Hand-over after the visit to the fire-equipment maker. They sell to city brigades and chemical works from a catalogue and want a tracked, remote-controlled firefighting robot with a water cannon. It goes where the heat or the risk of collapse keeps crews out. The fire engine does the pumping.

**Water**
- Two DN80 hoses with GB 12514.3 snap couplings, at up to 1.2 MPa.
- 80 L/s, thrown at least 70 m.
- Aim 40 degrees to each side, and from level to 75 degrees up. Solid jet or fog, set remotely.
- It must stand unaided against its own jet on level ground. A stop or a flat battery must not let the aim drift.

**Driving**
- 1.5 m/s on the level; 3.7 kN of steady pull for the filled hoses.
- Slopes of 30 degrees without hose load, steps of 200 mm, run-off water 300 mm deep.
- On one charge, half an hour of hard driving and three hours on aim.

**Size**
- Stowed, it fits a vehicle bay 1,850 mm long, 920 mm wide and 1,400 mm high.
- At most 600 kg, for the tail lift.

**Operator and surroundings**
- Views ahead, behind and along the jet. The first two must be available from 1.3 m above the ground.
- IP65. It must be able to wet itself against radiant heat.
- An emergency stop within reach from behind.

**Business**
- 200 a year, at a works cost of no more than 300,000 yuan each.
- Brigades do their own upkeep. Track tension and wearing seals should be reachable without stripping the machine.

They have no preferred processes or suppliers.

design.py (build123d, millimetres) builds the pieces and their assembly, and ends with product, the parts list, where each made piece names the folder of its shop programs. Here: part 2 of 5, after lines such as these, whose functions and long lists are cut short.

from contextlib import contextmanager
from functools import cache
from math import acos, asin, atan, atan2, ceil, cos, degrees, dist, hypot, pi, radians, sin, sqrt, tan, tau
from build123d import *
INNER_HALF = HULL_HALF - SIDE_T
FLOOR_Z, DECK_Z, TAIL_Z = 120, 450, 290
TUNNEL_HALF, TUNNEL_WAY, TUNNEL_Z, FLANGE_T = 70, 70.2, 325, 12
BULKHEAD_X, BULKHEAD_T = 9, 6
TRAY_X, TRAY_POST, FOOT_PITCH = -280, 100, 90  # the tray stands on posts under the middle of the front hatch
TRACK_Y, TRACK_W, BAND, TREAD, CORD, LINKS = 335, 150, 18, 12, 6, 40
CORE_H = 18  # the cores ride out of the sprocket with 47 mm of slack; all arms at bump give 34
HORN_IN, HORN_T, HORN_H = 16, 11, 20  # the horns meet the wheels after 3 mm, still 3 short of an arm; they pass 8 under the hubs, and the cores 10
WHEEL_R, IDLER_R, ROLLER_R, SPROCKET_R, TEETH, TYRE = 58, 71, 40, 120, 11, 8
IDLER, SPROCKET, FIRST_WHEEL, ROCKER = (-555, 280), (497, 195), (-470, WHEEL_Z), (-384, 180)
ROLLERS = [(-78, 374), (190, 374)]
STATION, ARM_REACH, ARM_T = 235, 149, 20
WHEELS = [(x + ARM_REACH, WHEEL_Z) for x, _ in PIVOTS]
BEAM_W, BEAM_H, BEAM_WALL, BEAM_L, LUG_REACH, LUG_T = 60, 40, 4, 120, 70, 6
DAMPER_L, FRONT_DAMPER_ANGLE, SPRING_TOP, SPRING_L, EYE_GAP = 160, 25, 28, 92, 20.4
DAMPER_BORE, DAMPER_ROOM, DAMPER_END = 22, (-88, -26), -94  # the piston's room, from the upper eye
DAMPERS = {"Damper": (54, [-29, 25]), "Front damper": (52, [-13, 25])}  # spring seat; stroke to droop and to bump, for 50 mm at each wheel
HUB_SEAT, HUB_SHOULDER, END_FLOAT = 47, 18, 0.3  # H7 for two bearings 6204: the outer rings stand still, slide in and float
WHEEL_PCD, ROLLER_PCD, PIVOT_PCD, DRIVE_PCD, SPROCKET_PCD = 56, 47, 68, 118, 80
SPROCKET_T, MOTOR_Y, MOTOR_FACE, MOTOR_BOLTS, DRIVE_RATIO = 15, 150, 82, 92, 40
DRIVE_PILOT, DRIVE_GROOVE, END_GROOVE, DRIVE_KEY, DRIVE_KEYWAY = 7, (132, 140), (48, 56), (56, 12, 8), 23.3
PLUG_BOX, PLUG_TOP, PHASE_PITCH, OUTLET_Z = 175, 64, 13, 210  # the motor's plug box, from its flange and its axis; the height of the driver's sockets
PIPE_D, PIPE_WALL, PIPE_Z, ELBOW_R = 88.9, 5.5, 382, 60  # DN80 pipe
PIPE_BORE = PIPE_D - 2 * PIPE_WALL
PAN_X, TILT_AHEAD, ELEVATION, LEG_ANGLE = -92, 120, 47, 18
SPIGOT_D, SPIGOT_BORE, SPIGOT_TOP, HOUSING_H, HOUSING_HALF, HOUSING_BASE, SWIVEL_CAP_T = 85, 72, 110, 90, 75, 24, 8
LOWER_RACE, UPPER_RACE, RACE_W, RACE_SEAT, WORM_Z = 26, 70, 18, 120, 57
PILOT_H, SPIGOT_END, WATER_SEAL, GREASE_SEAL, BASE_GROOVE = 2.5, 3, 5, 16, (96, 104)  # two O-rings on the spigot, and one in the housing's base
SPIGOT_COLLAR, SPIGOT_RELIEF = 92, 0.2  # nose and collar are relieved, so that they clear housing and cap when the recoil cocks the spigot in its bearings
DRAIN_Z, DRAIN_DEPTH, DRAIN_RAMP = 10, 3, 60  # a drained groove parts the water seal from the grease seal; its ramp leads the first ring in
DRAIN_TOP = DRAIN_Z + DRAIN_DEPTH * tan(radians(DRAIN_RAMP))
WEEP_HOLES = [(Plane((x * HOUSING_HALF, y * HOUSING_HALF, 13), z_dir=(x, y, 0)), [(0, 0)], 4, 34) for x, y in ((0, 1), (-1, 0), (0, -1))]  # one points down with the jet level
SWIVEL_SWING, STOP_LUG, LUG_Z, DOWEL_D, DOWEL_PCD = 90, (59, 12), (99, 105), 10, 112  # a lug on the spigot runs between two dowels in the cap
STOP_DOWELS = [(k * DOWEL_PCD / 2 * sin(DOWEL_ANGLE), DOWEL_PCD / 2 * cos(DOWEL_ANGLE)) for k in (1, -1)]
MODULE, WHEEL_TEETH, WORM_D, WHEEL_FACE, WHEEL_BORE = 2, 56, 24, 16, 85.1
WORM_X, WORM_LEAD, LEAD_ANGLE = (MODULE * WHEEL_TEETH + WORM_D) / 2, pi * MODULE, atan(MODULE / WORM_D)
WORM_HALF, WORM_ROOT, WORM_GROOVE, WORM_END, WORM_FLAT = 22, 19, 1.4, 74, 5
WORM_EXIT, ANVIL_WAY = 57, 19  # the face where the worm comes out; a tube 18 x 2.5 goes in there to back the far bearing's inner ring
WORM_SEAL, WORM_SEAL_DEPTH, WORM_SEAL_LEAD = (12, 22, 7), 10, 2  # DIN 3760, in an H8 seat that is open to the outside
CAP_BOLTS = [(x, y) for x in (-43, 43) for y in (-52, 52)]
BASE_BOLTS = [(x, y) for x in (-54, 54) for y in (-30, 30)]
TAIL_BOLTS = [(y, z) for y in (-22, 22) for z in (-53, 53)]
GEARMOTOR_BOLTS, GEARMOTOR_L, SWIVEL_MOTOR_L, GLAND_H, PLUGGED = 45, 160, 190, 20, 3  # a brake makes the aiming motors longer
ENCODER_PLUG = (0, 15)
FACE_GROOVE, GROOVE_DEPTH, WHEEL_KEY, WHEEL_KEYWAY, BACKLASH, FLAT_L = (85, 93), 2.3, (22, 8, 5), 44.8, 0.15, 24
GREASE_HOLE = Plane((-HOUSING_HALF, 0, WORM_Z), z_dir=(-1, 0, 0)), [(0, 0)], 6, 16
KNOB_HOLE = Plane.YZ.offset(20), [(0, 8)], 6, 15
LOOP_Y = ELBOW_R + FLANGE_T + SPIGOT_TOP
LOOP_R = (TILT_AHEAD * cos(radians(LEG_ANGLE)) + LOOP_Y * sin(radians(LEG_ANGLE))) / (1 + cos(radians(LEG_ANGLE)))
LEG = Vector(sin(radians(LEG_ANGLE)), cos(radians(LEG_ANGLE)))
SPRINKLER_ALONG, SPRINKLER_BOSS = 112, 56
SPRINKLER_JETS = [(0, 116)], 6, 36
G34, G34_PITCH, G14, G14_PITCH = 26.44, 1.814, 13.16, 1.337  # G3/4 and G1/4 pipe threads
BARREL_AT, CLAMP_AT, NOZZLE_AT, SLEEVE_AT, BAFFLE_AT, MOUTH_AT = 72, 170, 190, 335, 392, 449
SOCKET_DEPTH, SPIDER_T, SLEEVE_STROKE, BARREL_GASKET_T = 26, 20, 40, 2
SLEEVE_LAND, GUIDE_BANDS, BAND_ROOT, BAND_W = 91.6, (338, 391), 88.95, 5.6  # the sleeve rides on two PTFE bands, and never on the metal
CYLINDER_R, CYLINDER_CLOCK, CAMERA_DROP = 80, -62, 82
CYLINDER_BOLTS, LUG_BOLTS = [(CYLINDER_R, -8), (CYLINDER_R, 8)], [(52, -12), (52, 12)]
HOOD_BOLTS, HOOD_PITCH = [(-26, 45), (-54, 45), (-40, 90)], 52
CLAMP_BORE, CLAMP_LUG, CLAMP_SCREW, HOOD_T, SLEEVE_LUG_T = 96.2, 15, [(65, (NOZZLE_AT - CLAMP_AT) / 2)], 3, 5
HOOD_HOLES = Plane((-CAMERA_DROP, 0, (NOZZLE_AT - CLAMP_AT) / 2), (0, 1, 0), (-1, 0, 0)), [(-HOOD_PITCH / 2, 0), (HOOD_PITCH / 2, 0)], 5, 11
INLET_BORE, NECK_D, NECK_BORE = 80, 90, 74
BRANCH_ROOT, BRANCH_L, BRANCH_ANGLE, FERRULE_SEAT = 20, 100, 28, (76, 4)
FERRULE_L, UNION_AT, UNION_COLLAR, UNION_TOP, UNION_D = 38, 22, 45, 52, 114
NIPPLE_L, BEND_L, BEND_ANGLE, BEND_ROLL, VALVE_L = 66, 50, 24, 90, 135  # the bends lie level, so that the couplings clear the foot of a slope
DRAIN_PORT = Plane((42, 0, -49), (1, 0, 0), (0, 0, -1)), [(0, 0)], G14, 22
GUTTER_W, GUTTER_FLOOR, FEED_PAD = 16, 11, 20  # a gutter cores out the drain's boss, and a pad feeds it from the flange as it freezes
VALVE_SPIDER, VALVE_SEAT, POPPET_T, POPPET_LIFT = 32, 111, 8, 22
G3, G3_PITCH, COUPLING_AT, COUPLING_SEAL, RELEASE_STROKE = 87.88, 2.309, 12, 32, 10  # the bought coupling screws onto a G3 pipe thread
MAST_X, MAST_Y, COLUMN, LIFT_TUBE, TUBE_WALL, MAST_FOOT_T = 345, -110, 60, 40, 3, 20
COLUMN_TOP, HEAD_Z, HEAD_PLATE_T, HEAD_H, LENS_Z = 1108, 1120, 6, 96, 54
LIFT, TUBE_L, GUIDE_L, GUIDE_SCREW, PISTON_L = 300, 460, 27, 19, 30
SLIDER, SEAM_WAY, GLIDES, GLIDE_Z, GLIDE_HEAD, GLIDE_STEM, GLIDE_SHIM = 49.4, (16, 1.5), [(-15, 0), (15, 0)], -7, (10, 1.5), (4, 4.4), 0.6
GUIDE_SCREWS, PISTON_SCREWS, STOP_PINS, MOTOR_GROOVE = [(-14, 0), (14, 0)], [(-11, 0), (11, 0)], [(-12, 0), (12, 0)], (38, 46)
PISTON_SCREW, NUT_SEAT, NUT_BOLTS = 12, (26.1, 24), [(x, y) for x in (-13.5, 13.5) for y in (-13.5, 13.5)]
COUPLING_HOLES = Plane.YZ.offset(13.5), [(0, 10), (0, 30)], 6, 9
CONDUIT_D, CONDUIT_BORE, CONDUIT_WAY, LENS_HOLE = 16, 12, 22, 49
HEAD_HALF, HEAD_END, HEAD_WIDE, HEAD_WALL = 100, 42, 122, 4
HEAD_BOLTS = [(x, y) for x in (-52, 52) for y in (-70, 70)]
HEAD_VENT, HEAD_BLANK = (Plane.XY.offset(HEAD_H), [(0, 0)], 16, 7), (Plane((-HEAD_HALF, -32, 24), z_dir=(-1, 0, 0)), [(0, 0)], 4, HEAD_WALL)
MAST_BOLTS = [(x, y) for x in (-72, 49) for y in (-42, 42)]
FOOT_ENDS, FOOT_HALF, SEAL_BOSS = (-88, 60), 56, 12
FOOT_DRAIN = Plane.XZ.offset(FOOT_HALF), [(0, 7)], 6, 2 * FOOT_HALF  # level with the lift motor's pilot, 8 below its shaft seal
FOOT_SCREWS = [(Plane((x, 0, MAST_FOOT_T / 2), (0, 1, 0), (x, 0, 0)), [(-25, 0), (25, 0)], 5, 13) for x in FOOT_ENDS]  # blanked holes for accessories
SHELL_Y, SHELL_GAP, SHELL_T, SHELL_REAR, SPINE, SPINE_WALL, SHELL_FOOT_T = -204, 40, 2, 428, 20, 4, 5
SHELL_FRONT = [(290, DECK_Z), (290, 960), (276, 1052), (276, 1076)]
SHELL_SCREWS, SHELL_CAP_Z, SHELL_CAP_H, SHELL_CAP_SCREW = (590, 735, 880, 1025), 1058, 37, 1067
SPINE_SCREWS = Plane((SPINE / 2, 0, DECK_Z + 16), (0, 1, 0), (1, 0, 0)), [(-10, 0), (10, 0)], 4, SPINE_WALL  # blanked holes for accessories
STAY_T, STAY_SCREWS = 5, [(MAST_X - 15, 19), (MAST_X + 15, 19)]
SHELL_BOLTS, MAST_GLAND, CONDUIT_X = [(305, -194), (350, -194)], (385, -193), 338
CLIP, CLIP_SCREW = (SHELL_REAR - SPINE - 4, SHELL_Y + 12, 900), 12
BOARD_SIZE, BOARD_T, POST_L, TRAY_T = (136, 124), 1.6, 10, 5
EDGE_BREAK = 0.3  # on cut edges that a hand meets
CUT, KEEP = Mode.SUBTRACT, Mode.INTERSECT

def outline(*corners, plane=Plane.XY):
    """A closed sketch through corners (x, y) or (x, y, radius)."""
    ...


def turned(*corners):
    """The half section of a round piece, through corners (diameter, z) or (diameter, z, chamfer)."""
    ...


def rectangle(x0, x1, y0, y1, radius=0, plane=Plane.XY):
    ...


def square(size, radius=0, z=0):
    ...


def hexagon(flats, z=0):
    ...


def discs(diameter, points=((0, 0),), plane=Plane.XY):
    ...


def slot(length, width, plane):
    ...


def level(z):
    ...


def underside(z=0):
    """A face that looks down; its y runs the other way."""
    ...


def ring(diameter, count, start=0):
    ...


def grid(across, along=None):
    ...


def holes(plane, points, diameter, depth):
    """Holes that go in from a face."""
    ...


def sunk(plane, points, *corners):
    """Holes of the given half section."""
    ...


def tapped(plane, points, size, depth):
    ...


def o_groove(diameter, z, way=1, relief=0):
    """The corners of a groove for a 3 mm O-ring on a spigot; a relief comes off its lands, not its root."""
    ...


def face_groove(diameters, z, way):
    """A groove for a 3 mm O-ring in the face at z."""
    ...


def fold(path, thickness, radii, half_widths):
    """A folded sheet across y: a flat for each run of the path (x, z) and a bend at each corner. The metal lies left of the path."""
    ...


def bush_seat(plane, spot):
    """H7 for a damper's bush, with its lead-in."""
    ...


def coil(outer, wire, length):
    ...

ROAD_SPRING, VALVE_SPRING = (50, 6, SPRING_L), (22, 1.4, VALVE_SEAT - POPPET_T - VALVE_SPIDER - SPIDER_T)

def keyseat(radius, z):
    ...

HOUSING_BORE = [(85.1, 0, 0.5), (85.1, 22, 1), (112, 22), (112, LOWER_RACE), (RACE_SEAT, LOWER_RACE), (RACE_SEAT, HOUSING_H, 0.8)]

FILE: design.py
def housing_body(hand, stock=0):
    """The outside of a swivel housing; its motor is on the +y side if hand is 1."""
    h = HOUSING_HALF
    front = [(-44, h, 8), (-h, 44, 8), (-h, -44, 8), (-44, -h, 8), (38, -h, 6), (50, -WORM_EXIT, 4)]
    base, gear = [(h, -WORM_EXIT, 8), (h, h, 3)], [(78, -WORM_EXIT, 6), (90, -45, 6), (90, 36, 6), (96, 44, 6), (96, h, 3)]
    with BuildPart() as body:
        extrude(outline(*[(x, hand * y, r) for x, y, r in front + base], plane=level(-stock)), HOUSING_BASE + stock)
        extrude(outline(*[(x, hand * y, r) for x, y, r in front + gear], plane=level(HOUSING_BASE)), HOUSING_H - HOUSING_BASE + stock)
    return body.part


def motor_seat(hand):
    return Plane((WORM_X, hand * HOUSING_HALF, WORM_Z), (1, 0, 0), (0, hand, 0))


def seal_face(hand):
    return motor_seat(-hand).offset(WORM_EXIT - HOUSING_HALF)


WORM_BORE = [(32, HOUSING_HALF + 40), (26, HOUSING_HALF + 42), (ANVIL_WAY, HOUSING_HALF + WORM_EXIT + 1)]  # diameter and depth; H7, the outer rings slide


def swivel_housing(hand):
    seal_bore = HOUSING_BORE[0][0]
    with BuildPart() as housing:
        add(housing_body(hand))
        revolve(turned(*HOUSING_BORE, (260, HOUSING_H), (260, 0)), Axis.Z, mode=KEEP)
        for diameter, depth in WORM_BORE:
            holes(motor_seat(hand), [(0, 0)], diameter, depth)
        holes(seal_face(hand), [(0, 0)], WORM_SEAL[1], WORM_SEAL_DEPTH)
        for mouth, diameter, lead in ((motor_seat(hand), WORM_BORE[0][0], 1), (seal_face(hand), WORM_SEAL[1], WORM_SEAL_LEAD)):  # lead-ins for the bearings and the seal
            sunk(mouth, [(0, 0)], (0, 0), (diameter + 2 * lead, 0), (diameter, -lead), (0, -lead))
        tapped(motor_seat(hand), grid(GEARMOTOR_BOLTS), 4, 8)
        tapped(level(HOUSING_H), CAP_BOLTS, 8, 14)
        tapped(underside(), BASE_BOLTS, 8, 15)
        holes(*GREASE_HOLE)
        face_groove(BASE_GROOVE, 0, 1)
        revolve(turned((0, DRAIN_Z), (seal_bore, DRAIN_Z), (seal_bore + 2 * DRAIN_DEPTH, DRAIN_TOP), (0, DRAIN_TOP)), Axis.Z, mode=CUT)
        for weep in WEEP_HOLES:
            holes(*weep)
    return housing.part


def make_pan_housing():
    return swivel_housing(1)


def make_tilt_housing():
    return swivel_housing(-1)


def make_swivel_cap():
    top, rim = HOUSING_H + SWIVEL_CAP_T, UPPER_RACE + RACE_W + END_FLOAT / 2
    with BuildPart() as cap:
        revolve(turned((112, rim), (RACE_SEAT - 0.05, rim, 0.5), (RACE_SEAT - 0.05, HOUSING_H), (149, HOUSING_H), (149, top, 1), (92.3, top, 0.8), (92.3, rim + 1), (112, rim + 1)), Axis.Z)
        holes(level(top), CAP_BOLTS, 8.5, SWIVEL_CAP_T)
        holes(level(top), STOP_DOWELS, DOWEL_D - 0.02, top - rim)
    return cap.part


def spigot_blank():
    land, seat, collar = SPIGOT_D - 0.3, SPIGOT_D + 0.01, UPPER_RACE + RACE_W  # the bearings slip over the land onto a k5 seat
    nose, neck = land - SPIGOT_RELIEF, SPIGOT_COLLAR - SPIGOT_RELIEF
    with BuildPart() as blank:
        revolve(turned((SPIGOT_BORE, SPIGOT_END), (nose, SPIGOT_END, 0.5), *o_groove(land, WATER_SEAL, relief=SPIGOT_RELIEF), *o_groove(land, GREASE_SEAL, relief=SPIGOT_RELIEF),
                       (nose, GREASE_SEAL + 4.5), (land, GREASE_SEAL + 5.5), (land, LOWER_RACE - 3.15), (81.5, LOWER_RACE - 3.15), (81.5, LOWER_RACE),
                       (land, LOWER_RACE), (seat, LOWER_RACE + 1), (seat, collar), (neck, collar), *o_groove(SPIGOT_COLLAR, HOUSING_H + 1, relief=SPIGOT_RELIEF), (neck, LUG_Z[0]),
                       (2 * STOP_LUG[0], LUG_Z[0]), (2 * STOP_LUG[0], LUG_Z[1]), (PIPE_D, LUG_Z[1]), (PIPE_D, SPIGOT_TOP), (PIPE_BORE, SPIGOT_TOP), (SPIGOT_BORE, 96)), Axis.Z)
    return blank.part


def stop_lug_outline():
    with BuildSketch(level(LUG_Z[0])) as shape:
        Circle(46.5)
        add(rectangle(-STOP_LUG[1] / 2, STOP_LUG[1] / 2, 0, STOP_LUG[0] + 3, 2))
        fillet(shape.vertices().filter_by_position(Axis.Y, 40, 50), 7.5)
    return shape.sketch


def make_swivel_spigot():  # the water's 6.8 kN shear the land under its retaining ring with 10 MPa
    with BuildPart() as spigot:
        add(spigot_blank())
        extrude(discs(2 * HOUSING_HALF, plane=level(LUG_Z[0])) - stop_lug_outline(), LUG_Z[1] - LUG_Z[0], mode=CUT)
        extrude(slot(*WHEEL_KEY[:2], keyseat(SPIGOT_D / 2 - 3, WORM_Z)), 4, mode=CUT)
    return spigot.part


def tooth_gap(offset):
    """The gap that the worm's thread rolls out of its wheel, in the slice that lies offset from the wheel's middle."""
    pitch_r, worm_r, rake, screw = MODULE * WHEEL_TEETH / 2, WORM_D / 2, tan(radians(20)), WORM_LEAD / tau

    def contact(reach, way):
        """Where a flank of the worm touches the wheel, at this reach from the worm's axis."""
        r, depth = hypot(reach, offset), reach - worm_r
        along = way * (WORM_LEAD / 4 + BACKLASH / 2 + (worm_r - r) * rake) + screw * atan2(offset, reach)
        ahead = depth / (way * rake * reach / r + screw * offset / r ** 2)
        return polar(Vector(), hypot(pitch_r - depth, ahead), atan2(ahead, pitch_r - depth) + (along - ahead) / pitch_r)

    tip, root = sqrt((worm_r + 1.2 * MODULE) ** 2 - offset ** 2), WORM_ROOT / 2 - 0.3
    flanks = [[contact(reach, way) for reach in (tip, (tip + root) / 2, root)] for way in (-1, 1)]
    with BuildSketch(level(WORM_Z + offset)) as gap:
        with BuildLine():
            for flank, end in zip(flanks, (0, -1)):
                ThreePointArc(*flank)
                Line(flanks[0][end], flanks[1][end])
        make_face()
    return gap.sketch


# A gear maker's matched set: the ground worm runs in grease, at 0.14 m/s, along lines of contact on a throated bronze wheel.
# After DIN 3996 the flanks see 250 MPa at the rated torque and 305 at the peak; CuSn12Ni bears 520.
def make_worm_wheel():
    low, rim, under, over = LOWER_RACE + RACE_W, MODULE * (WHEEL_TEETH + 3), WORM_Z - WHEEL_FACE / 2, WORM_Z + WHEEL_FACE / 2
    with BuildPart() as gap:
        loft([tooth_gap(k * (WHEEL_FACE + 1) / 4) for k in range(-2, 3)])
    with BuildPart() as wheel:
        revolve(turned((WHEEL_BORE, low, 0.5), (95, low), (95, under), (rim, under), (rim, over), (95, over), (95, UPPER_RACE), (WHEEL_BORE, UPPER_RACE, 0.5)), Axis.Z)
        revolve(discs(WORM_D - 2 * MODULE, [(WORM_X, WORM_Z)], Plane.XZ), Axis.Z, mode=CUT)  # the throat
        with PolarLocations(0, WHEEL_TEETH, 180 / WHEEL_TEETH):
            add(gap.part, mode=CUT)
        extrude(rectangle(0, WHEEL_KEYWAY, -WHEEL_KEY[1] / 2, WHEEL_KEY[1] / 2), UPPER_RACE, mode=CUT)
    return wheel.part


def worm_blank():
    half = [(WORM_D + 2 * MODULE, WORM_HALF - 4), (WORM_ROOT - 1, WORM_HALF), (WORM_ROOT - 1, 30, 0.3), (12.01, 30), (12.01, 41), (11.96, 42), (11.96, WORM_END, 0.6), (0, WORM_END)]
    with BuildPart() as blank:
        revolve(turned(*half, *[(d, -z, *c) for d, z, *c in half[::-1]]), Axis.Z)
    return blank.part


def make_worm():  # single start, right hand
    root, over, start = WORM_ROOT / 2, WORM_D / 2 + MODULE + 0.3, -4.5 * WORM_LEAD
    mouth = WORM_GROOVE / 2 + (over - root) * tan(radians(20))
    with BuildPart() as turn:
        with BuildLine():
            Helix(WORM_LEAD, WORM_LEAD, WORM_D / 2, (0, 0, start))
        sweep(outline((root, start - WORM_GROOVE / 2), (over, start - mouth), (over, start + mouth), (root, start + WORM_GROOVE / 2), plane=Plane.XZ), is_frenet=True)
    with BuildPart() as worm:
        add(worm_blank())
        for k in range(9):
            add(Pos(0, 0, k * WORM_LEAD) * turn.part, mode=CUT)
        for z in (-WORM_END, WORM_END - FLAT_L):
            extrude(rectangle(WORM_FLAT, 8, -8, 8, plane=level(z)), FLAT_L, mode=CUT)
    return worm.part


def make_pan_knob():
    with BuildPart() as knob:
        revolve(turned((12, 0, 0.5), (40, 0, 4), (40, 22, 3), (24, 22), (22, 18), (12, 18)), Axis.Z)
        holes(*KNOB_HOLE)
    return knob.part


def elbow_body(diameter):
    """A quarter bend from the origin along +z, ending along +x."""
    with BuildPart() as body:
        revolve(discs(diameter), Axis((ELBOW_R, 0, 0), (0, 1, 0)), 90)
    return body.part


def make_elbow():
    with BuildPart() as elbow:
        add(elbow_body(PIPE_D))
        add(elbow_body(PIPE_BORE), mode=CUT)
    return elbow.part


LOOP_CENTRE = Vector(LOOP_R - TILT_AHEAD, LOOP_Y)


def loop_body(diameter, past=0):
    """From the pan elbow out to the right, and round to the tilt swivel."""
    mouth = Plane((-TILT_AHEAD, LOOP_Y, 0), (0, 0, 1), (0, 1, 0))
    with BuildPart() as body:
        revolve(discs(diameter, plane=mouth), Axis(LOOP_CENTRE, (0, 0, -1)), 180 + LEG_ANGLE)
        extrude(discs(diameter, plane=Plane(LEG * LOOP_CENTRE.dot(LEG), (0, 0, 1), -LEG)), LOOP_CENTRE.dot(LEG) - ELBOW_R + past)
        if past:
            extrude(discs(diameter, plane=mouth), -past)
    return body.part


LOOP_PAD = Plane(LOOP_CENTRE + Vector(0, LOOP_R + PIPE_D / 2 + 2), (1, 0, 0), (0, 1, 0))


def loop_outside():
    with BuildPart() as body:
        add(loop_body(PIPE_D))
        extrude(discs(42, [LEG * SPRINKLER_ALONG]), SPRINKLER_BOSS)
        extrude(discs(30, plane=LOOP_PAD), -10)  # gate pad
    return body.part


def make_loop():
    with BuildPart() as loop:
        add(loop_outside())
        add(loop_body(PIPE_BORE), mode=CUT)
        holes(level(SPRINKLER_BOSS), [LEG * SPRINKLER_ALONG], G34, 25)
    return loop.part


# ---------------------------------------------------------------- nozzle, measured along the jet from the tilt axis

def male_end(z):
    """M90x2 with its relief, standing on a shoulder at z."""
    return [(87, z), (87, z + 4), (90, z + 4), (90, z + SOCKET_DEPTH - 1.6, 1.3), (76, z + SOCKET_DEPTH - 1.6)]


def female_end(z):
    """M90x2 from the gasket's seat out to the mouth at z."""
    return [(91, z + SOCKET_DEPTH), (91, z + SOCKET_DEPTH - 5), (90, z + SOCKET_DEPTH - 5), (90, z)]


def make_outlet_collar():
    with BuildPart() as collar:
        revolve(turned((PIPE_BORE, ELBOW_R), (PIPE_D, ELBOW_R), (104, BARREL_AT - 3), (104, BARREL_AT), *male_end(BARREL_AT), (76, BARREL_AT)), Axis.Z)
    return collar.part


def make_barrel():
    with BuildPart() as barrel:
        revolve(turned((108, BARREL_AT, 2), (108, 110, 2), (98, 110), (98, 146), (108, 151), (108, CLAMP_AT - 1, 1), (96, CLAMP_AT - 1), (96, NOZZLE_AT, 0.5),
                       *male_end(NOZZLE_AT), (76, BARREL_AT + SOCKET_DEPTH), *female_end(BARREL_AT)), Axis.Z)
    return barrel.part


def make_barrel_gasket():  # drawn as cut: the threads squeeze it by a fifth
    with BuildPart() as gasket:
        revolve(turned((77, 0), (89.5, 0), (89.5, BARREL_GASKET_T), (77, BARREL_GASKET_T)), Axis.Z)
    return gasket.part


SPIDER_AT = NOZZLE_AT + SOCKET_DEPTH


def make_nozzle_body():
    grooves = sorted([(384, 86.7, 4), *[(z, BAND_ROOT, BAND_W) for z in GUIDE_BANDS]])  # the sliding O-ring is squeezed 12%
    slideway = [corner for z, root, width in grooves for corner in ((SLEEVE_LAND, z), (root, z), (root, z + width), (SLEEVE_LAND, z + width))]
    with BuildPart() as body:
        revolve(turned((104, NOZZLE_AT, 1), (104, 228, 3), (SLEEVE_LAND, 228), *slideway, (SLEEVE_LAND, 400, 1), (68, 400), (60, 394), (60, 312), (76, 266),
                       (76, SPIDER_AT + SPIDER_T), (80.4, SPIDER_AT + SPIDER_T), (80.4, SPIDER_AT), *female_end(NOZZLE_AT)), Axis.Z)
    return body.part


def make_spider():  # straightens the flow and carries a stem
    with BuildPart() as spider:
        with BuildSketch() as windows:
            Circle(36.5)
            Circle(12, mode=CUT)
            with PolarLocations(24, 3):
                Rectangle(30, 4, mode=CUT)
            fillet(windows.vertices(), 5.5)
        passages = extrude(amount=SPIDER_T, mode=Mode.PRIVATE)
        revolve(turned((12.1, 0, 0.3), (80.3, 0, 0.5), (80.3, SPIDER_T, 0.5), (12.1, SPIDER_T, 0.3)), Axis.Z)
        add(passages, mode=CUT)
    return spider.part


def make_baffle_stem():
    with BuildPart() as stem:
        revolve(turned((0, SPIDER_AT - 17), (12, SPIDER_AT - 17, 1), (12, SPIDER_AT + SPIDER_T), (18, SPIDER_AT + SPIDER_T), (18, BAFFLE_AT), (12, BAFFLE_AT),
                       (12, BAFFLE_AT + 22, 1), (0, BAFFLE_AT + 22)), Axis.Z)
    return stem.part


def make_baffle():  # the gap round it is 1900 mm2, for 80 L/s at 1 MPa
    with BuildPart() as baffle:
        revolve(turned((12.5, 0), (18, 0), (36, 10), (68, 19), (68, 24, 1), (12, 24), (12, 4), (12.5, 4)), Axis.Z)
    return baffle.part


def make_sleeve():
    with BuildPart() as sleeve:
        revolve(turned((92, SLEEVE_AT, 1.2), (118, SLEEVE_AT, 2), (118, 412), (130, 420), (130, 430), (140, 434), (140, 439, EDGE_BREAK), (135, 439), (135, 442),
                       (140, 442, EDGE_BREAK), (140, MOUTH_AT, 3), (116, MOUTH_AT), (92, 442)), Axis.Z)  # drawn back, its mouth spreads a 120 degree fog
        tapped(underside(SLEEVE_AT), LUG_BOLTS, 5, 14)
    return sleeve.part


def make_sleeve_lug():
    with BuildPart() as lug:
        extrude(outline((40, -20), (60, -20, 5), (CYLINDER_R + 11, -10, 8), (CYLINDER_R + 11, 10, 8), (60, 20, 5), (40, 20)), SLEEVE_LUG_T)
        holes(level(5), [(0, 0)], 93, 5)
        holes(level(5), LUG_BOLTS, 5.5, 5)
        holes(level(5), [(CYLINDER_R, 0)], 8.5, 5)
    return lug.part


def clamp_outline():
    """A collar with a leg for the camera, an ear for the sleeve's cylinder and a lug for its screw."""
    with BuildSketch() as shape:
        Circle(58)
        add(rectangle(-CAMERA_DROP, 0, -35, 35))
        add(rectangle(0, CYLINDER_R + 12, -17, 17, plane=Plane.XY.rotated((0, 0, CYLINDER_CLOCK))))
        add(rectangle(-CLAMP_LUG, CLAMP_LUG, 0, 76))
        fillet(shape.vertices(), 5.5)
        Circle(CLAMP_BORE / 2, mode=CUT)
    return shape.sketch


def make_barrel_clamp():
    width, ear = NOZZLE_AT - CLAMP_AT, Plane.XY.rotated((0, 0, CYLINDER_CLOCK))
    with BuildPart() as clamp:
        extrude(clamp_outline(), width)
        extrude(rectangle(-2, 2, 0, 80), width, mode=CUT)
        holes(Plane.YZ.offset(CLAMP_LUG), CLAMP_SCREW, 6.6, CLAMP_LUG)
        holes(Plane.YZ, CLAMP_SCREW, 6, CLAMP_LUG)
        holes(ear.offset(width), CYLINDER_BOLTS, 5.5, width)
        tapped(*HOOD_HOLES)
    return clamp.part


def make_camera_hood():
    """Its y runs along the jet, and its roof is at z = 0."""
    with BuildPart() as hood:
        fold([(41, -80), (41, 0), (-41, 0), (-41, -80)], HOOD_T, 4, 56)
        holes(level(0), [(x, (NOZZLE_AT - CLAMP_AT) / 2 - 56) for x, _ in ring(HOOD_PITCH, 2)], 5.5, 3)
        holes(Plane.YZ.offset(41), [(along - 56, z) for z, along in HOOD_BOLTS], 4.5, 82)
    return hood.part


def make_bezel():
    with BuildPart() as bezel:
        revolve(turned((48, 0), (70, 0), (70, 11, 2.5), (54, 11), (48, 8)), Axis.Z)
    return bezel.part


def make_sprinkler_body():
    with BuildPart() as body:
        revolve(turned((16, -16), (G34, -16, 1.2), (G34, -3), (23.5, -3), (23.5, 0), (40, 0, 1), (40, 26), (49, 30), (49, 96), (36, 106), (36, 130), (10, 130),
                       (10, 144, 1), (0, 144), (0, 124.8), (16, 120)), Axis.Z)
        for plane in (Plane.YZ, Plane.XZ):  # outlets under the cap
            holes(plane.offset(18), *SPRINKLER_JETS)
    return body.part


def make_sprinkler_cap():
    with BuildPart() as cap:
        revolve(turned((10.5, 0), (44, 0), (64, -15), (69, -15), (69, 14, 3), (10, 14), (10, 3), (10.5, 3)), Axis.Z)
    return cap.part


# ---------------------------------------------------------------- hose inlets

def branch(side, along=BRANCH_L):
    way = Vector(cos(radians(BRANCH_ANGLE)), side * sin(radians(BRANCH_ANGLE)))
    return Plane(Vector(BRANCH_ROOT, 0) + way * along, (0, 0, 1), way)


def junction_outside(stock=0):
    with BuildPart() as body:
        extrude(discs(134, plane=Plane.YZ.offset(-stock)), FLANGE_T + stock)
        extrude(discs(90, plane=Plane.YZ), 46)
        fillet(body.edges().filter_by(GeomType.CIRCLE).filter_by_position(Axis.X, FLANGE_T - 1, FLANGE_T + 1).sort_by(SortBy.RADIUS)[0], 4)
        extrude(discs(26, plane=DRAIN_PORT[0]), -18)
        extrude(rectangle(-DRAIN_PORT[0].origin.X, 0, -FEED_PAD / 2, FEED_PAD / 2, plane=DRAIN_PORT[0]), -GUTTER_FLOOR)
        extrude(outline((6, 20), (6, 65), (62, 56, 8), (74, 20), plane=Plane.XZ), 4, both=True)  # rib
        for side in (-1, 1):
            extrude(discs(82, plane=branch(side, 2)), BRANCH_L - 10)
            loft([discs(d, plane=branch(side, s)) for d, s in ((80, BRANCH_L - 38), (NECK_D + 4, BRANCH_L - 22), (NECK_D + 4, BRANCH_L + stock))], ruled=True)
    return body.part


def junction_passage(past=0):
    with BuildPart() as passage:
        extrude(discs(PIPE_BORE, plane=Plane.YZ.offset(-past)), 39 + past)
        for side in (-1, 1):
            extrude(discs(68, plane=branch(side, 0)), BRANCH_L + past)
        floor = DRAIN_PORT[0].offset(-GUTTER_FLOOR)
        extrude(slot(2 * GUTTER_W, GUTTER_W, Plane(floor.origin - Vector(GUTTER_W / 2, 0, 0))), GUTTER_W)
    return passage.part


def make_junction():
    with BuildPart() as junction:
        add(junction_outside())
        add(junction_passage(), mode=CUT)
        for side in (-1, 1):
            holes(branch(side), [(0, 0)], *FERRULE_SEAT)
        holes(*DRAIN_PORT)
        holes(Plane.YZ.offset(FLANGE_T), TAIL_BOLTS, 9, FLANGE_T)
    return junction.part


def make_inlet_ferrule():  # welded to the junction; M100x2 for the union nut
    pilot, depth = FERRULE_SEAT[0] - 0.1, FERRULE_SEAT[1] - 0.5
    with BuildPart() as ferrule:
        revolve(turned((68, -depth), (pilot, -depth, 0.5), (pilot, 0), (NECK_D, 0), (NECK_D, 13), (100, 18), (100, FERRULE_L, 1.3), (INLET_BORE, FERRULE_L, 1),
                       (INLET_BORE, UNION_AT), (68, UNION_AT)), Axis.Z)
    return ferrule.part


UNION_HOLES = [(Plane(Rot(0, 0, 60 * k) * Plane.YZ.offset(UNION_D / 2).location), [(0, UNION_AT + 12)]) for k in range(6)]


def make_union_nut():  # clamps the nipple's collar on the ferrule; slackened with a pin spanner, it lets the inlet be turned
    with BuildPart() as nut:
        revolve(turned((100, UNION_AT), (UNION_D, UNION_AT, 1.5), (UNION_D, UNION_TOP, 4), (NECK_D + 0.4, UNION_TOP), (NECK_D + 0.4, UNION_COLLAR), (101, UNION_COLLAR),
                       (101, FERRULE_L), (100, FERRULE_L)), Axis.Z)
        for face, spots in UNION_HOLES:
            sunk(face, spots, (0, 0), (6, 0), (6, -2.5), (0, -4.3))
    return nut.part


def make_inlet_nipple():
    spigot = INLET_BORE - 0.1
    with BuildPart() as nipple:
        revolve(turned((66, UNION_AT + 1), (spigot, UNION_AT + 1, 1), *o_groove(spigot, UNION_AT + 5), (spigot, FERRULE_L), (97, FERRULE_L), (97, UNION_COLLAR),
                       (NECK_D, UNION_COLLAR), (NECK_D, NIPPLE_L), (NECK_BORE, NIPPLE_L), (66, FERRULE_L)), Axis.Z)
    return nipple.part


def make_inlet_bend():
    lean = radians(BEND_ANGLE / 2)
    with BuildPart() as bend:
        revolve(turned((NECK_BORE, -20), (NECK_D, -20), (NECK_D, BEND_L + 20), (NECK_BORE, BEND_L + 20)), Axis.Z)
        split(bisect_by=Plane((0, 0, 0), z_dir=(-sin(lean), 0, cos(lean))))
        split(bisect_by=Plane((0, 0, BEND_L), z_dir=(-sin(lean), 0, -cos(lean))))
    return bend.part


def make_valve_body():
    groove = VALVE_SPIDER + SPIDER_T  # for a DIN 472 circlip 80 x 2.5
    with BuildPart() as body:
        revolve(turned((NECK_BORE, 0), (NECK_D, 0), (NECK_D, 16), (104, 22), (104, 48), (112, 54), (112, 84), (108, 84), (108, 89), (112, 89), (112, VALVE_L, 1.5),
                       (101, VALVE_L, 0.6), (101, VALVE_L - 6), (100, VALVE_L - 6), (100, VALVE_SEAT - 4), (97, VALVE_SEAT - 4), (97, 68), (81, 60),
                       (80.21, groove + 2.7), (83.5, groove + 2.7), (83.5, groove), (80.21, groove), (80.21, VALVE_SPIDER), (74, VALVE_SPIDER)), Axis.Z)
    return body.part

def make_poppet():
    stop = VALVE_SPIDER + SPIDER_T + POPPET_LIFT - VALVE_SEAT
    with BuildPart() as poppet:
        revolve(turned((0, 0), (73, 0, 0.5), (73, -POPPET_T, 2), (18, -POPPET_T), (18, stop), (11.7, stop), (11.7, -82, 1), (0, -82)), Axis.Z)
    return poppet.part


def make_valve_spring():
    return coil(*VALVE_SPRING)


def make_valve_seat():
    seat = VALVE_SEAT - VALVE_L
    with BuildPart() as adapter:
        revolve(turned((66, seat), (100, seat, 1.3), (100, -4), (96.2, -4), (96.2, 0), (112, 0, 1.5), (112, COUPLING_AT, 1), (84, COUPLING_AT), (84, COUPLING_AT + 4),
                       (G3, COUPLING_AT + 4), (G3, COUPLING_SEAL, 1.3), (74, COUPLING_SEAL), (66, 10)), Axis.Z)
    return adapter.part


def make_hose_coupling():  # the bought male half of a DN80 snap coupling, which has the sizes of GB 12514.3; only its outline is drawn
    floor = COUPLING_SEAL + 1.6
    with BuildPart() as coupling:
        revolve(turned((G3, COUPLING_AT), (112, COUPLING_AT, 1), (112, 30, 3), (98, 30), (98, 48, 2), (82, 48), (82, 82), (88, 82), (88, 98), (84, 104), (74, 104, 1),
                       (74, floor), (G3, floor)), Axis.Z)
    return coupling.part


def make_release_ring():  # captive on the coupling's neck; pushed up to the barb, it lifts the hose's claws
    with BuildPart() as sleeve:
        revolve(turned((82.4, 48), (106, 48, 1), (106, 53, 1), (88, 53), (88, 82 - RELEASE_STROKE, 2), (82.4, 82 - RELEASE_STROKE)), Axis.Z)
    return sleeve.part


# ---------------------------------------------------------------- camera mast

def make_mast_foot():
    with BuildPart() as foot:
        extrude(rectangle(*FOOT_ENDS, -FOOT_HALF, FOOT_HALF, 8), MAST_FOOT_T)
        holes(level(MAST_FOOT_T), [(0, 0)], 32.5, MAST_FOOT_T)
        holes(level(MAST_FOOT_T), MAST_BOLTS, 6.6, MAST_FOOT_T)
        tapped(underside(), grid(GEARMOTOR_BOLTS), 4, 8)
        for groove in (FACE_GROOVE, MOTOR_GROOVE):  # seals on the cover and on the motor
            face_groove(groove, 0, 1)
        holes(*FOOT_DRAIN)
        for pair in FOOT_SCREWS:
            tapped(*pair)
    return foot.part


def square_tube(size, length):
    extrude(square(size, TUBE_WALL + 2), length)
    extrude(square(size - 2 * TUBE_WALL, 2), length, mode=CUT)


def both_faces(size, z):
    """The front and the rear face of a square section, at height z."""
    return [Plane((way * size / 2, 0, z), (0, 1, 0), (way, 0, 0)) for way in (-1, 1)]


COLUMN_L = COLUMN_TOP - DECK_Z - MAST_FOOT_T
COLUMN_DRAIN = Plane.XZ.offset(COLUMN / 2), [(0, 8)], 5, TUBE_WALL
LIFT_STOP = COLUMN_TOP - GUIDE_L - LIFT - 2.5 - (HEAD_Z - TUBE_L)  # two pins meet the guide at full lift


def make_column():
    with BuildPart() as column:
        square_tube(COLUMN, COLUMN_L)
        for face in both_faces(COLUMN, COLUMN_L - GUIDE_SCREW):
            holes(face, GUIDE_SCREWS, 4, TUBE_WALL)
        holes(*COLUMN_DRAIN)
    return column.part


def make_lift_tube():
    with BuildPart() as tube:
        square_tube(LIFT_TUBE, TUBE_L)
        for face in both_faces(LIFT_TUBE, PISTON_SCREW):
            holes(face, PISTON_SCREWS, 4.5, TUBE_WALL)
        for face in both_faces(LIFT_TUBE, LIFT_STOP):
            holes(face, STOP_PINS, 5, TUBE_WALL)
    return tube.part


GLIDE_FACES = [Plane((x, y, GLIDE_Z), (-y, x, 0), (x, y, 0)) for x, y in ring(SLIDER, 4)]


def slider_outline():
    """A square with a way for the column's weld bead in each face."""
    width, depth = SEAM_WAY
    radius = (width ** 2 / 4 + depth ** 2) / (2 * depth)
    with BuildSketch() as shape:
        RectangleRounded(SLIDER, SLIDER, 4)
        with PolarLocations(SLIDER / 2 - depth + radius, 4):
            Circle(radius, mode=CUT)
    return shape.sketch


def make_lift_guide():
    with BuildPart() as guide:
        extrude(square(COLUMN, 5), HEAD_Z - COLUMN_TOP)
        extrude(slider_outline(), -GUIDE_L)
        extrude(square(LIFT_TUBE + 0.4, 5.2), GUIDE_L, both=True, mode=CUT)
        for face in both_faces(SLIDER, -GUIDE_SCREW):
            holes(face, GUIDE_SCREWS, 4.2, 6)  # the ends of four screws in the column pin it
        for face in GLIDE_FACES:
            holes(face, GLIDES, GLIDE_STEM[0], 6)
    return guide.part


def make_lift_piston():
    with BuildPart() as piston:
        extrude(slider_outline(), -PISTON_L)
        extrude(square(LIFT_TUBE - 2 * TUBE_WALL - 0.3, 4), 22)
        holes(level(22), [(0, 0)], 18, 22 + PISTON_L)
        holes(underside(-PISTON_L), [(0, 0)], *NUT_SEAT)
        tapped(underside(-PISTON_L), NUT_BOLTS, 4, 12)
        for face in both_faces(LIFT_TUBE, PISTON_SCREW):
            tapped(face, PISTON_SCREWS, 4, 14)
        for face in GLIDE_FACES:
            sunk(face, GLIDES, (0, 0), (GLIDE_STEM[0], 0), (GLIDE_STEM[0], -5), (0, -6.2))
    return piston.part


def make_screw_coupling():
    with BuildPart() as coupling:
        revolve(turned((12.03, 0, 0.5), (27, 0, 0.5), (27, 40, 0.5), (12.03, 40, 0.5)), Axis.Z)
        holes(*COUPLING_HOLES)
    return coupling.part


def head_plan(inset=0, z=0):
    slant = atan2(HEAD_WIDE - HEAD_END, HEAD_HALF)
    half, wide = HEAD_HALF - inset, HEAD_WIDE - inset / cos(slant)
    end = wide - half * tan(slant)
    return outline((half, -end, 4), (half, end, 4), (0, wide, 4), (-half, end, 4), (-half, -end, 4), (0, -wide, 4), plane=level(z))


def head_body(inset=0, stock=0):
    """Six upright faces under a coned crown."""
    with BuildPart() as body:
        extrude(head_plan(inset, -stock), HEAD_H + stock)
        revolve(turned((0, -stock), (260, -stock), (260, HEAD_H - inset - 20), (186, HEAD_H - inset), (0, HEAD_H - inset)), Axis.Z, mode=KEEP)
    return body.part


def head_casting(stock=0):
    with BuildPart() as head:
        add(head_body(0, stock))
        add(head_body(HEAD_WALL, stock), mode=CUT)
        extrude(discs(14, HEAD_BOLTS, level(-stock)), HEAD_H - 2 + stock)  # screw bosses
        extrude(discs(26, plane=HEAD_VENT[0]), -HEAD_VENT[3])
    return head.part


def make_head():
    with BuildPart() as head:
        add(head_casting())
        holes(Plane.YZ.offset(HEAD_HALF), [(0, LENS_Z)], LENS_HOLE, 2 * HEAD_HALF)
        tapped(underside(), HEAD_BOLTS, 5, 12)
        holes(*HEAD_VENT)
        holes(*HEAD_BLANK)
    return head.part


def make_head_plate():
    with BuildPart() as plate:
        extrude(head_plan(), HEAD_PLATE_T)
        holes(level(HEAD_PLATE_T), HEAD_BOLTS, 5.5, HEAD_PLATE_T)
        holes(level(HEAD_PLATE_T), [(CONDUIT_X - MAST_X, SHELL_Y - MAST_Y)], CONDUIT_BORE, HEAD_PLATE_T)
    return plate.part


CONDUIT_L = LIFT + 60


def make_conduit():
    with BuildPart() as conduit:
        extrude(discs(CONDUIT_D), CONDUIT_L)
        Hole(CONDUIT_BORE / 2)
    return conduit.part


SPINE_X, SHELL_TOP = SHELL_REAR - SPINE / 2, SHELL_FRONT[-1][1]


def make_shell_foot():
    with BuildPart() as foot:
        extrude(rectangle(SHELL_FRONT[0][0] + 4, SHELL_REAR, SHELL_Y - SHELL_GAP / 2 + 0.3, SHELL_Y + SHELL_GAP / 2 - 0.3, 2), SHELL_FOOT_T)
        extrude(rectangle(MAST_GLAND[0] - 13, MAST_GLAND[0] + 13, MAST_GLAND[1] - 12, 0, 6), 5, mode=CUT)
        holes(level(5), SHELL_BOLTS, 6.6, 5)
    return foot.part


def make_shell_spine():
    base = level(DECK_Z + SHELL_FOOT_T)
    with BuildPart() as spine:
        extrude(rectangle(-SPINE / 2, SPINE / 2, -SHELL_GAP / 2, SHELL_GAP / 2, SPINE_WALL + 1, base), SHELL_TOP - DECK_Z - SHELL_FOOT_T)
        extrude(rectangle(SPINE_WALL - SPINE / 2, SPINE / 2 - SPINE_WALL, SPINE_WALL - SHELL_GAP / 2, SHELL_GAP / 2 - SPINE_WALL, 1, base), SHELL_TOP, mode=CUT)
        holes(Plane.XZ.offset(SHELL_GAP / 2), [(0, z) for z in (*SHELL_SCREWS, SHELL_CAP_SCREW)], 4, SHELL_GAP)
        holes(both_faces(SPINE, CLIP[2])[0], [(0, 0)], 4, SPINE_WALL)
        holes(*SPINE_SCREWS)
    return spine.part


def make_shell_panel():
    with BuildPart() as panel:
        extrude(outline((SHELL_REAR, DECK_Z), (SHELL_REAR, SHELL_TOP), *SHELL_FRONT[::-1]), SHELL_T)
        holes(level(SHELL_T), [(SPINE_X, z) for z in (*SHELL_SCREWS, SHELL_CAP_SCREW)], 4.5, SHELL_T)
    return panel.part


def make_shell_front():
    with BuildPart() as strip:
        fold(SHELL_FRONT[::-1], SHELL_T, 3, SHELL_GAP / 2)
    return strip.part


def make_shell_stay():  # ties the top of the shell to the column
    near, root = CONDUIT_WAY / 2, MAST_Y - COLUMN / 2 - SHELL_Y
    with BuildPart() as stay:
        extrude(outline((MAST_X - 24, near, 5), (MAST_X + 24, near, 5), (MAST_X + 24, root), (MAST_X - 24, root)), STAY_T)
        holes(level(STAY_T), STAY_SCREWS, 5.8, STAY_T)
    return stay.part


def make_shell_cap():
    front, half, depth = SHELL_FRONT[-1][0], SHELL_GAP / 2 + SHELL_T, SHELL_TOP - SHELL_CAP_Z
    with BuildPart() as cap:
        extrude(rectangle(front - 7, SHELL_REAR + 9, -half - 5, half + 5, 3), SHELL_CAP_H)
        extrude(rectangle(front - 4.5, SHELL_REAR + 4.5, -half - 0.1, half + 0.1, 4.5), depth, mode=CUT)
        holes(level(SHELL_CAP_H), [(CONDUIT_X, 0)], CONDUIT_WAY, SHELL_CAP_H)
        tapped(level(SHELL_CAP_H), STAY_SCREWS, 5, 10)
        holes(Plane.XZ.offset(half + 5), [(SPINE_X, SHELL_CAP_SCREW - SHELL_CAP_Z)], 4.5, 2 * half + 10)
    return cap.part


# ---------------------------------------------------------------- standard parts

FLATS = {8: 13, 10: 16, 12: 18, 16: 24}


def shank(size, length):
    return [(0, -length), (size, -length, min(0.12 * size, 0.6)), (size, 0)]


def make_cap_screw(size, length):  # ISO 4762
    head, key = {3: (5.5, 2.5), 4: (7, 3), 5: (8.5, 4), 6: (10, 5), 8: (13, 6), 10: (16, 8)}[size]
    with BuildPart() as screw:
        revolve(turned(*shank(size, length), (head, 0), (head, size, size / 10), (0, size)), Axis.Z)
        extrude(hexagon(key, size), -0.55 * size, mode=CUT)
    return screw.part


def make_button_screw(size, length):  # ISO 7380
    head, height = 1.9 * size, 0.55 * size
    with BuildPart() as screw:
        revolve(turned(*shank(size, length), (head, 0), (head, 0.15 * height), (0.9 * head, 0.4 * height), (0.42 * head, height), (0, height)), Axis.Z)
        extrude(hexagon({4: 2.5, 5: 3}[size], height), -0.6 * height, mode=CUT)
    return screw.part


def make_sunk_screw(size, length):  # ISO 10642
    with BuildPart() as screw:
        revolve(turned(*shank(size, length)[:2], (size, -0.62 * size), (2.24 * size, 0), (0, 0)), Axis.Z)
        extrude(hexagon({6: 4, 8: 5}[size]), -0.44 * size, mode=CUT)
    return screw.part


def make_set_screw(size, length):  # ISO 4026
    with BuildPart() as screw:
        revolve(turned(*shank(size, length), (0, 0)), Axis.Z)
        extrude(hexagon(size / 2), -0.45 * size, mode=CUT)
    return screw.part


def hexagon_head(flats, height):
    extrude(hexagon(flats), height)
    revolve(turned((0, 0), (1.16 * flats, 0, 0.085 * flats), (1.16 * flats, height, 0.085 * flats), (0, height)), Axis.Z, mode=KEEP)


def make_bolt(size, length):  # ISO 4017
    with BuildPart() as bolt:
        hexagon_head(FLATS[size], {8: 5.3, 10: 6.4, 12: 7.5}[size])
        revolve(turned(*shank(size, length), (0, 0)), Axis.Z)
    return bolt.part


def make_nut(size, locking=True):  # ISO 7040, or ISO 4032 without the insert
    height = {8: 6.8, 10: 8.4, 12: 10.8, 16: 14.8}[size]
    with BuildPart() as nut:
        hexagon_head(FLATS[size], height)
        if locking:
            revolve(turned((0, height), (0.94 * FLATS[size], height), (0.8 * FLATS[size], height + 0.3 * size), (0, height + 0.3 * size)), Axis.Z)
        Hole(size / 2)
    return nut.part


def make_circlip(bore, outside, width):  # DIN 471
    gap, ear = 0.05 * bore, 0.8 * (outside - bore)
    ears = [(bore / 2 + 0.45 * ear, way * (gap + ear / 2 + 0.2)) for way in (-1, 1)]
    with BuildPart() as clip:
        extrude(discs(outside), width)
        extrude(discs(ear, ears), width)
        Hole(bore / 2)
        extrude(rectangle(0, outside, -gap, gap), width, mode=CUT)
        holes(level(width), ears, 0.4 * ear, width)
    return clip.part


def make_bore_clip(groove, inside, width):  # DIN 472
    ears = [(groove / 2 - 7.5, way * 14) for way in (-1, 1)]
    with BuildPart() as clip:
        extrude(discs(groove), width)
        Hole(inside / 2)
        extrude(rectangle(0, groove, -12, 12), width, mode=CUT)
        extrude(discs(8, ears), width)
        holes(level(width), ears, 3, width)
    return clip.part


def make_spring_pin(size, length):  # ISO 8752, as it sits in its hole
    with BuildPart() as pin:
        revolve(turned((0.6 * size, -length / 2), (size, -length / 2, 0.5), (size, length / 2, 0.5), (0.6 * size, length / 2)), Axis.Z)
        extrude(rectangle(0, size, -0.2, 0.2), length, both=True, mode=CUT)
    return pin.part


def make_stop_dowel():  # ISO 2338
    with BuildPart() as dowel:
        revolve(turned((0, 0), (DOWEL_D, 0, 0.5), (DOWEL_D, 16, 0.5), (0, 16)), Axis.Z)
    return dowel.part


def make_ring(bore, outside, width):
    """A washer or a shim."""
    with BuildPart() as washer:
        revolve(turned((bore, 0), (outside, 0), (outside, width), (bore, width)), Axis.Z)
    return washer.part


BEARINGS = {"Wheel bearing": (20, HUB_SEAT, 14), "Roller bearing": (17, 35, 10), "Worm bearing": (12, 32, 10), "Drive bearing": (40, 80, 18), "Swivel bearing": (SPIGOT_D, RACE_SEAT, RACE_W)}


def make_bearing(name, outer):
    bore, outside, width = BEARINGS[name]
    face, play = bore + 0.32 * (outside - bore) + 0.6 * outer, 0.02 * outer
    race = [(face, 0), (face, 0.3 * width - play), (face + 5, 0.3 * width - play), (face + 5, 0.7 * width + play), (face, 0.7 * width + play), (face, width)]
    with BuildPart() as bearing_ring:
        revolve(turned(*race, (outside if outer else bore, width), (outside if outer else bore, 0)), Axis.Z)
    return bearing_ring.part


def make_o_ring(bore):
    with BuildPart() as seal:
        Torus(bore / 2 + 1.5, 1.5)
    return seal.part


def make_shaft_seal(bore, outside, width):
    section = [(0, 0), (0.2, 0), (0.28, 0.7), (0.76, 0.7), (0.8, 0), (1, 0), (1, 1), (0, 1)]
    with BuildPart() as seal:
        revolve(turned(*[(bore + across * (outside - bore), along * width) for across, along in section]), Axis.Z)
    return seal.part


def make_key(length, width, height):
    with BuildPart() as key:
        extrude(slot(length, width, Plane.XY), height)
    return key.part


def make_grease_nipple():
    with BuildPart() as nipple:
        revolve(turned(*shank(6, 6), (6, 4), (4, 7), (6.5, 9), (6.5, 11, 1.5), (0, 11)), Axis.Z)
        extrude(hexagon(8), 3)
    return nipple.part


def make_gland(size):
    with BuildPart() as gland:
        revolve(turned(*shank(size, 6), (size, 6), (size + 3, 6), (size + 3, GLAND_H, 3), (0, GLAND_H)), Axis.Z)
        extrude(hexagon(size + 3), 4)
        Hole(size / 4 + 0.2)
    return gland.part


def make_grommet():
    with BuildPart() as grommet:
        revolve(turned((56, -2, 1), (70, -2), (70, 0), (64, 0), (64, BULKHEAD_T), (70, BULKHEAD_T), (70, BULKHEAD_T + 2), (56, BULKHEAD_T + 2, 1)), Axis.Z)
    return grommet.part


def make_cable_bush():
    with BuildPart() as bush:
        revolve(turned((9, -6), (CONDUIT_BORE + 0.4, -6, 0.5), (CONDUIT_BORE + 0.4, 0), (14, 0), (14, 1.5), (9, 1.5, 0.8)), Axis.Z)
    return bush.part


def make_drain_cock():
    with BuildPart() as cock:
        revolve(turned(*shank(G14, 9), (18, 0), (18, 30, 1), (12, 30), (12, 40), (7, 40), (7, 30), (0, 30)), Axis.Z)
        extrude(hexagon(19), 8)
        extrude(discs(8, [(0, 19)], Plane.YZ), 15)
        extrude(rectangle(-12, 12, 16, 22, 2, Plane.YZ.offset(13)), 9)
    return cock.part


def make_cable_clip():
    with BuildPart() as clip:
        extrude(outline((-6, 0), (CLIP_SCREW + 4, 0, 3), (CLIP_SCREW + 4, 8, 3), (CLIP_SCREW - 4, 8, 3), (CLIP_SCREW - 4, 2), (-6, 2), plane=Plane.XZ), 5, both=True)
        holes(Plane.XZ.offset(5), [(CLIP_SCREW, 4)], 5.1, 10)
        holes(level(2), [(0, 0)], 4.5, 2)
    return clip.part


def make_glide_button():
    (head, height), (hole, length) = GLIDE_HEAD, GLIDE_STEM
    with BuildPart() as button:
        revolve(turned(*shank(hole + 0.08, length), (head, 0), (head, height, 0.5), (0, height)), Axis.Z)
    return button.part


def make_board_post():
    with BuildPart() as post:
        extrude(hexagon(5.5), POST_L)
        extrude(discs(3), -5)
        holes(level(POST_L), [(0, 0)], 3, 7)
    return post.part


def make_tray_post():
    with BuildPart() as post:
        extrude(hexagon(13), TRAY_POST)
        extrude(discs(6), -10)
        holes(level(TRAY_POST), [(0, 0)], 6, 14)
    return post.part


def make_spring_cotter():  # DIN 11024
    with BuildPart() as cotter:
        with BuildLine():
            FilletPolyline((-18, 0), (35, 0), (35, 17), (22, 17), (13.5, 4.5), (0, 15), (-13.5, 4.5), (-21, 12), radius=7)
        sweep(discs(3.2, plane=Plane.YZ.offset(-18)))
    return cotter.part


def make_eye_bolt():  # DIN 580 M12
    with BuildPart() as eye:
        revolve(turned(*shank(12, 20.5), (30, 0), (30, 6), (18, 11), (0, 11)), Axis.Z)
        with Locations(Location((0, 0, 27.5), (90, 0, 0))):
            Torus(21, 6)
    return eye.part


# ---------------------------------------------------------------- bought units

TRACK_WHEELS = [(FIRST_WHEEL, WHEEL_R), (WHEELS[-1], WHEEL_R), (SPROCKET, SPROCKET_R), (ROLLERS[1], ROLLER_R), (ROLLERS[0], ROLLER_R), (IDLER, IDLER_R)]


def track_wraps():
    """Each wheel that turns the track: its centre, its radius, and the angles at which the track arrives and leaves."""
    leaves = [atan2(b[1] - a[1], b[0] - a[0]) - acos((r - s) / dist(a, b)) for (a, r), (b, s) in zip(TRACK_WHEELS, TRACK_WHEELS[1:] + TRACK_WHEELS[:1])]
    return [(Vector(c), r, leaves[k - 1], leaves[k - 1] + (leaves[k] - leaves[k - 1]) % tau) for k, (c, r) in enumerate(TRACK_WHEELS)]


def polar(centre, radius, angle):
    return centre + Vector(cos(angle), sin(angle)) * radius


def track_outline(outward):
    arcs = [[polar(c, r + outward, angle) for angle in (a, (a + b) / 2, b)] for c, r, a, b in track_wraps()]
    with BuildSketch() as sketch:
        with BuildLine():
            for k, arc in enumerate(arcs):
                Line(arcs[k - 1][-1], arc[0])
                ThreePointArc(*arc)
        make_face()
    return sketch.sketch


@cache
def track_links():
    """The place of each link on the track's inner face, evenly spaced along the cords; a link's x points outward."""
    wraps, links, ahead = track_wraps(), [], 20
    runs = [(polar(n[0], n[1], b) - polar(c, r, b)).length for (c, r, _, b), n in zip(wraps, wraps[1:] + wraps[:1])]
    pitch = (sum(runs) + sum((r + CORD) * (b - a) for _, r, a, b in wraps)) / LINKS
    for (c, r, a, b), run in zip(wraps, runs):
        arc = (r + CORD) * (b - a)
        while ahead < arc + run:
            angle = min(a + ahead / (r + CORD), b)
            links.append(Pos(polar(polar(c, r, angle), max(ahead - arc, 0), b + pi / 2)) * Rot(0, 0, degrees(angle)))
            ahead += pitch
        ahead -= arc + run
    return links


def make_track():
    half = TRACK_W / 2
    quarter = [(16, 14), (9, 24), (18, 52), (24, half + 2)]
    with BuildPart() as link:
        extrude(outline(*[(u * a, v * b) for a, b in ((1, 1), (-1, 1), (-1, -1), (1, -1)) for u, v in quarter[::a * b]], plane=Plane.YZ.offset(BAND - 8)), TREAD + 10)
        extrude(outline((5, -11), (5, 11), (-CORE_H, 7, 5), (-CORE_H, -7, 5)), HORN_IN + 1, both=True)  # the steel core that the sprocket drives
        for z in (-HORN_IN - HORN_T, HORN_IN):
            extrude(outline((5, -14), (5, 14), (-HORN_H, 7), (-HORN_H, -7), plane=level(z)), HORN_T)  # guide horns
    with BuildPart() as track:
        extrude(track_outline(BAND), half + 1, both=True)
        extrude(track_outline(0), half + 1, both=True, mode=CUT)
        add([place * link.part for place in track_links()])
        extrude(track_outline(BAND + TREAD), half, both=True, mode=KEEP)
    return track.part


def make_damper_body(kind="Damper"):
    """Its eye is at the origin, across y; the rod leaves along -z."""
    seat_d, (guide, floor) = DAMPERS[kind][0], DAMPER_ROOM
    with BuildPart() as body:
        revolve(turned((0, -8), (18, -8), (18, 6 - SPRING_TOP), (seat_d, 6 - SPRING_TOP, 2), (seat_d, -SPRING_TOP), (32, -SPRING_TOP), (32, DAMPER_END),
                       (12.1, DAMPER_END), (12.1, guide), (DAMPER_BORE, guide), (DAMPER_BORE, floor), (0, floor)), Axis.Z)
        extrude(discs(26, plane=Plane.XZ), ARM_T / 2, both=True)
        bush_seat(Plane.XZ.offset(ARM_T / 2), (0, 0))
    return body.part


def make_damper_rod(kind="Damper"):  # its piston ends the stroke both ways; the front one carries a rebound spacer
    seat, fork, (seat_d, stroke) = -SPRING_TOP - SPRING_L, EYE_GAP / 2 + LUG_T, DAMPERS[kind]
    under, over = (end - travel for end, travel in zip(DAMPER_ROOM, stroke))
    with BuildPart() as rod:
        revolve(turned((0, over), (DAMPER_BORE - 0.1, over), (DAMPER_BORE - 0.1, under), (12, under), (12, seat), (seat_d, seat), (seat_d, seat - 6, 2), (0, seat - 6)), Axis.Z)
        extrude(outline((-12, seat - 6), (-12, -DAMPER_L - 12, 11), (12, -DAMPER_L - 12, 11), (12, seat - 6), plane=Plane.XZ), fork, both=True)
        extrude(rectangle(-14, 14, -DAMPER_L - 14, 22 - DAMPER_L, plane=Plane.XZ), EYE_GAP / 2, both=True, mode=CUT)
        holes(Plane.XZ.offset(fork), [(0, -DAMPER_L)], 10.1, 2 * fork)
    return rod.part


MOTOR_SEAT = Plane((-MOTOR_FACE, 0, MOTOR_Y), (0, 1, 0), (-1, 0, 0))


def make_reducer_case():
    with BuildPart() as case:
        extrude(square(136, 24, 86), INNER_HALF - 86)
        extrude(rectangle(-57, 57, -57, 57, 8, MOTOR_SEAT), -24)
        holes(level(INNER_HALF), [(0, 0)], 60.2, 120)
        holes(MOTOR_SEAT, [(0, 0)], 95, 5)
        holes(MOTOR_SEAT, [(0, 0)], 32.2, 60)
        holes(level(INNER_HALF), ring(DRIVE_PCD, 6), 8, 18)
        holes(MOTOR_SEAT, grid(MOTOR_BOLTS), 8, 18)
    return case.part


def make_reducer_output():
    with BuildPart() as output:
        revolve(turned((40, 102.2), (60, 102.2), (60, 220), (40, 220, 1)), Axis.Z)
        extrude(rectangle(0, DRIVE_KEYWAY, -6, 6), 220, mode=CUT)
    return output.part


def make_reducer_input():
    with BuildPart() as quill:
        revolve(turned((19, -8, 0.5), (32, -8), (32, -51), (19, -51)), Axis.Z)
        extrude(rectangle(0, 12.3, -3, 3), -51, mode=CUT)
    return quill.part


def make_drive_motor():
    with BuildPart() as motor:
        extrude(square(112, 8), 12)
        revolve(turned((0, -4), (95, -4, 0.5), (95, 0), (108, 0), (108, 160), (104, 160), (104, 163), (108, 163), (108, 210, 2), (84, 210), (84, 236, 4), (0, 236)), Axis.Z)
        extrude(rectangle(-22, 22, 40, PLUG_TOP, 4, level(PLUG_BOX)), 25, both=True)  # keyed sockets for the phases, the brake and the encoder
        holes(underside(-4), [(0, 0)], 19.2, 16)
        holes(level(12), grid(MOTOR_BOLTS), 9, 12)
        extrude(discs(60.4, plane=level(12)), 140, mode=CUT)
    return motor.part


def make_drive_rotor():
    with BuildPart() as rotor:
        revolve(turned((0, -42), (19, -42, 0.8), (19, 12.2), (60, 12.2), (60, 151.8), (0, 151.8)), Axis.Z)
        extrude(slot(28, 6, keyseat(8, -25)), 4)
    return rotor.part


def make_gearmotor(nose, brake=0):
    """A planetary gearmotor on its flange at z = 0; the pilot reaches down by nose, and a brake adds its length."""
    with BuildPart() as motor:
        extrude(square(56, 5), 6)
        revolve(turned((22.2, -nose), (31.95, -nose, 0.5), (31.95, 0), (52, 0), (52, 52), (48, 54), (48, 112), (53, 114), (53, 150 + brake, 4), (16, 150 + brake), (16, GEARMOTOR_L + brake), (0, GEARMOTOR_L + brake), (0, 5), (22.2, 5)), Axis.Z)
        holes(level(6), grid(GEARMOTOR_BOLTS), 4.5, 6)
    return motor.part


def make_swivel_motor():
    with BuildPart() as motor:
        add(make_gearmotor(34, SWIVEL_MOTOR_L - GEARMOTOR_L))
        extrude(discs(12, [ENCODER_PLUG], level(SWIVEL_MOTOR_L)), -11)  # the encoder's own M12 socket
        extrude(rectangle(20, 38, -4, 4, 2, level(158)), 6)  # the lever that frees the brake by hand
    return motor.part


def make_lift_motor():
    with BuildPart() as motor:
        add(make_gearmotor(4))
        revolve(turned((22.2, 0), (26, 0), (26, -SEAL_BOSS, 0.5), (22.2, -SEAL_BOSS)), Axis.Z)  # the boss of its shaft seal
    return motor.part


def make_swivel_motor_shaft():
    with BuildPart() as shaft:
        with BuildSketch(level(-28)):
            Circle(6)
            add(rectangle(WORM_FLAT + 0.02, 8, -8, 8), mode=CUT)
        bore = extrude(amount=28 + WORM_END - HOUSING_HALF, mode=Mode.PRIVATE)
        extrude(discs(22, plane=level(-24)), 28.8)
        add(bore, mode=CUT)
    return shaft.part


def make_lift_motor_shaft():
    with BuildPart() as shaft:
        revolve(turned((0, 4.8), (22, 4.8), (22, -SEAL_BOSS - 2), (12, -SEAL_BOSS - 2), (12, -SEAL_BOSS - 22, 0.5), (0, -SEAL_BOSS - 22)), Axis.Z)
        extrude(rectangle(WORM_FLAT, 8, -8, 8, plane=level(-SEAL_BOSS - 22)), 18, mode=CUT)
    return shaft.part


def make_lead_screw():
    with BuildPart() as screw:
        revolve(turned((0, 0), (12, 0, 0.5), (12, 20), (16, 20), (16, 490, 2), (0, 490)), Axis.Z)
        extrude(rectangle(WORM_FLAT, 8, -8, 8), 18, mode=CUT)
    return screw.part


def make_lead_nut():
    with BuildPart() as nut:
        revolve(turned((16.1, -6), (48, -6), (48, 0), (26, 0), (26, 23, 0.5), (16.1, 23)), Axis.Z)
        holes(level(0), NUT_BOLTS, 4.5, 6)
    return nut.part
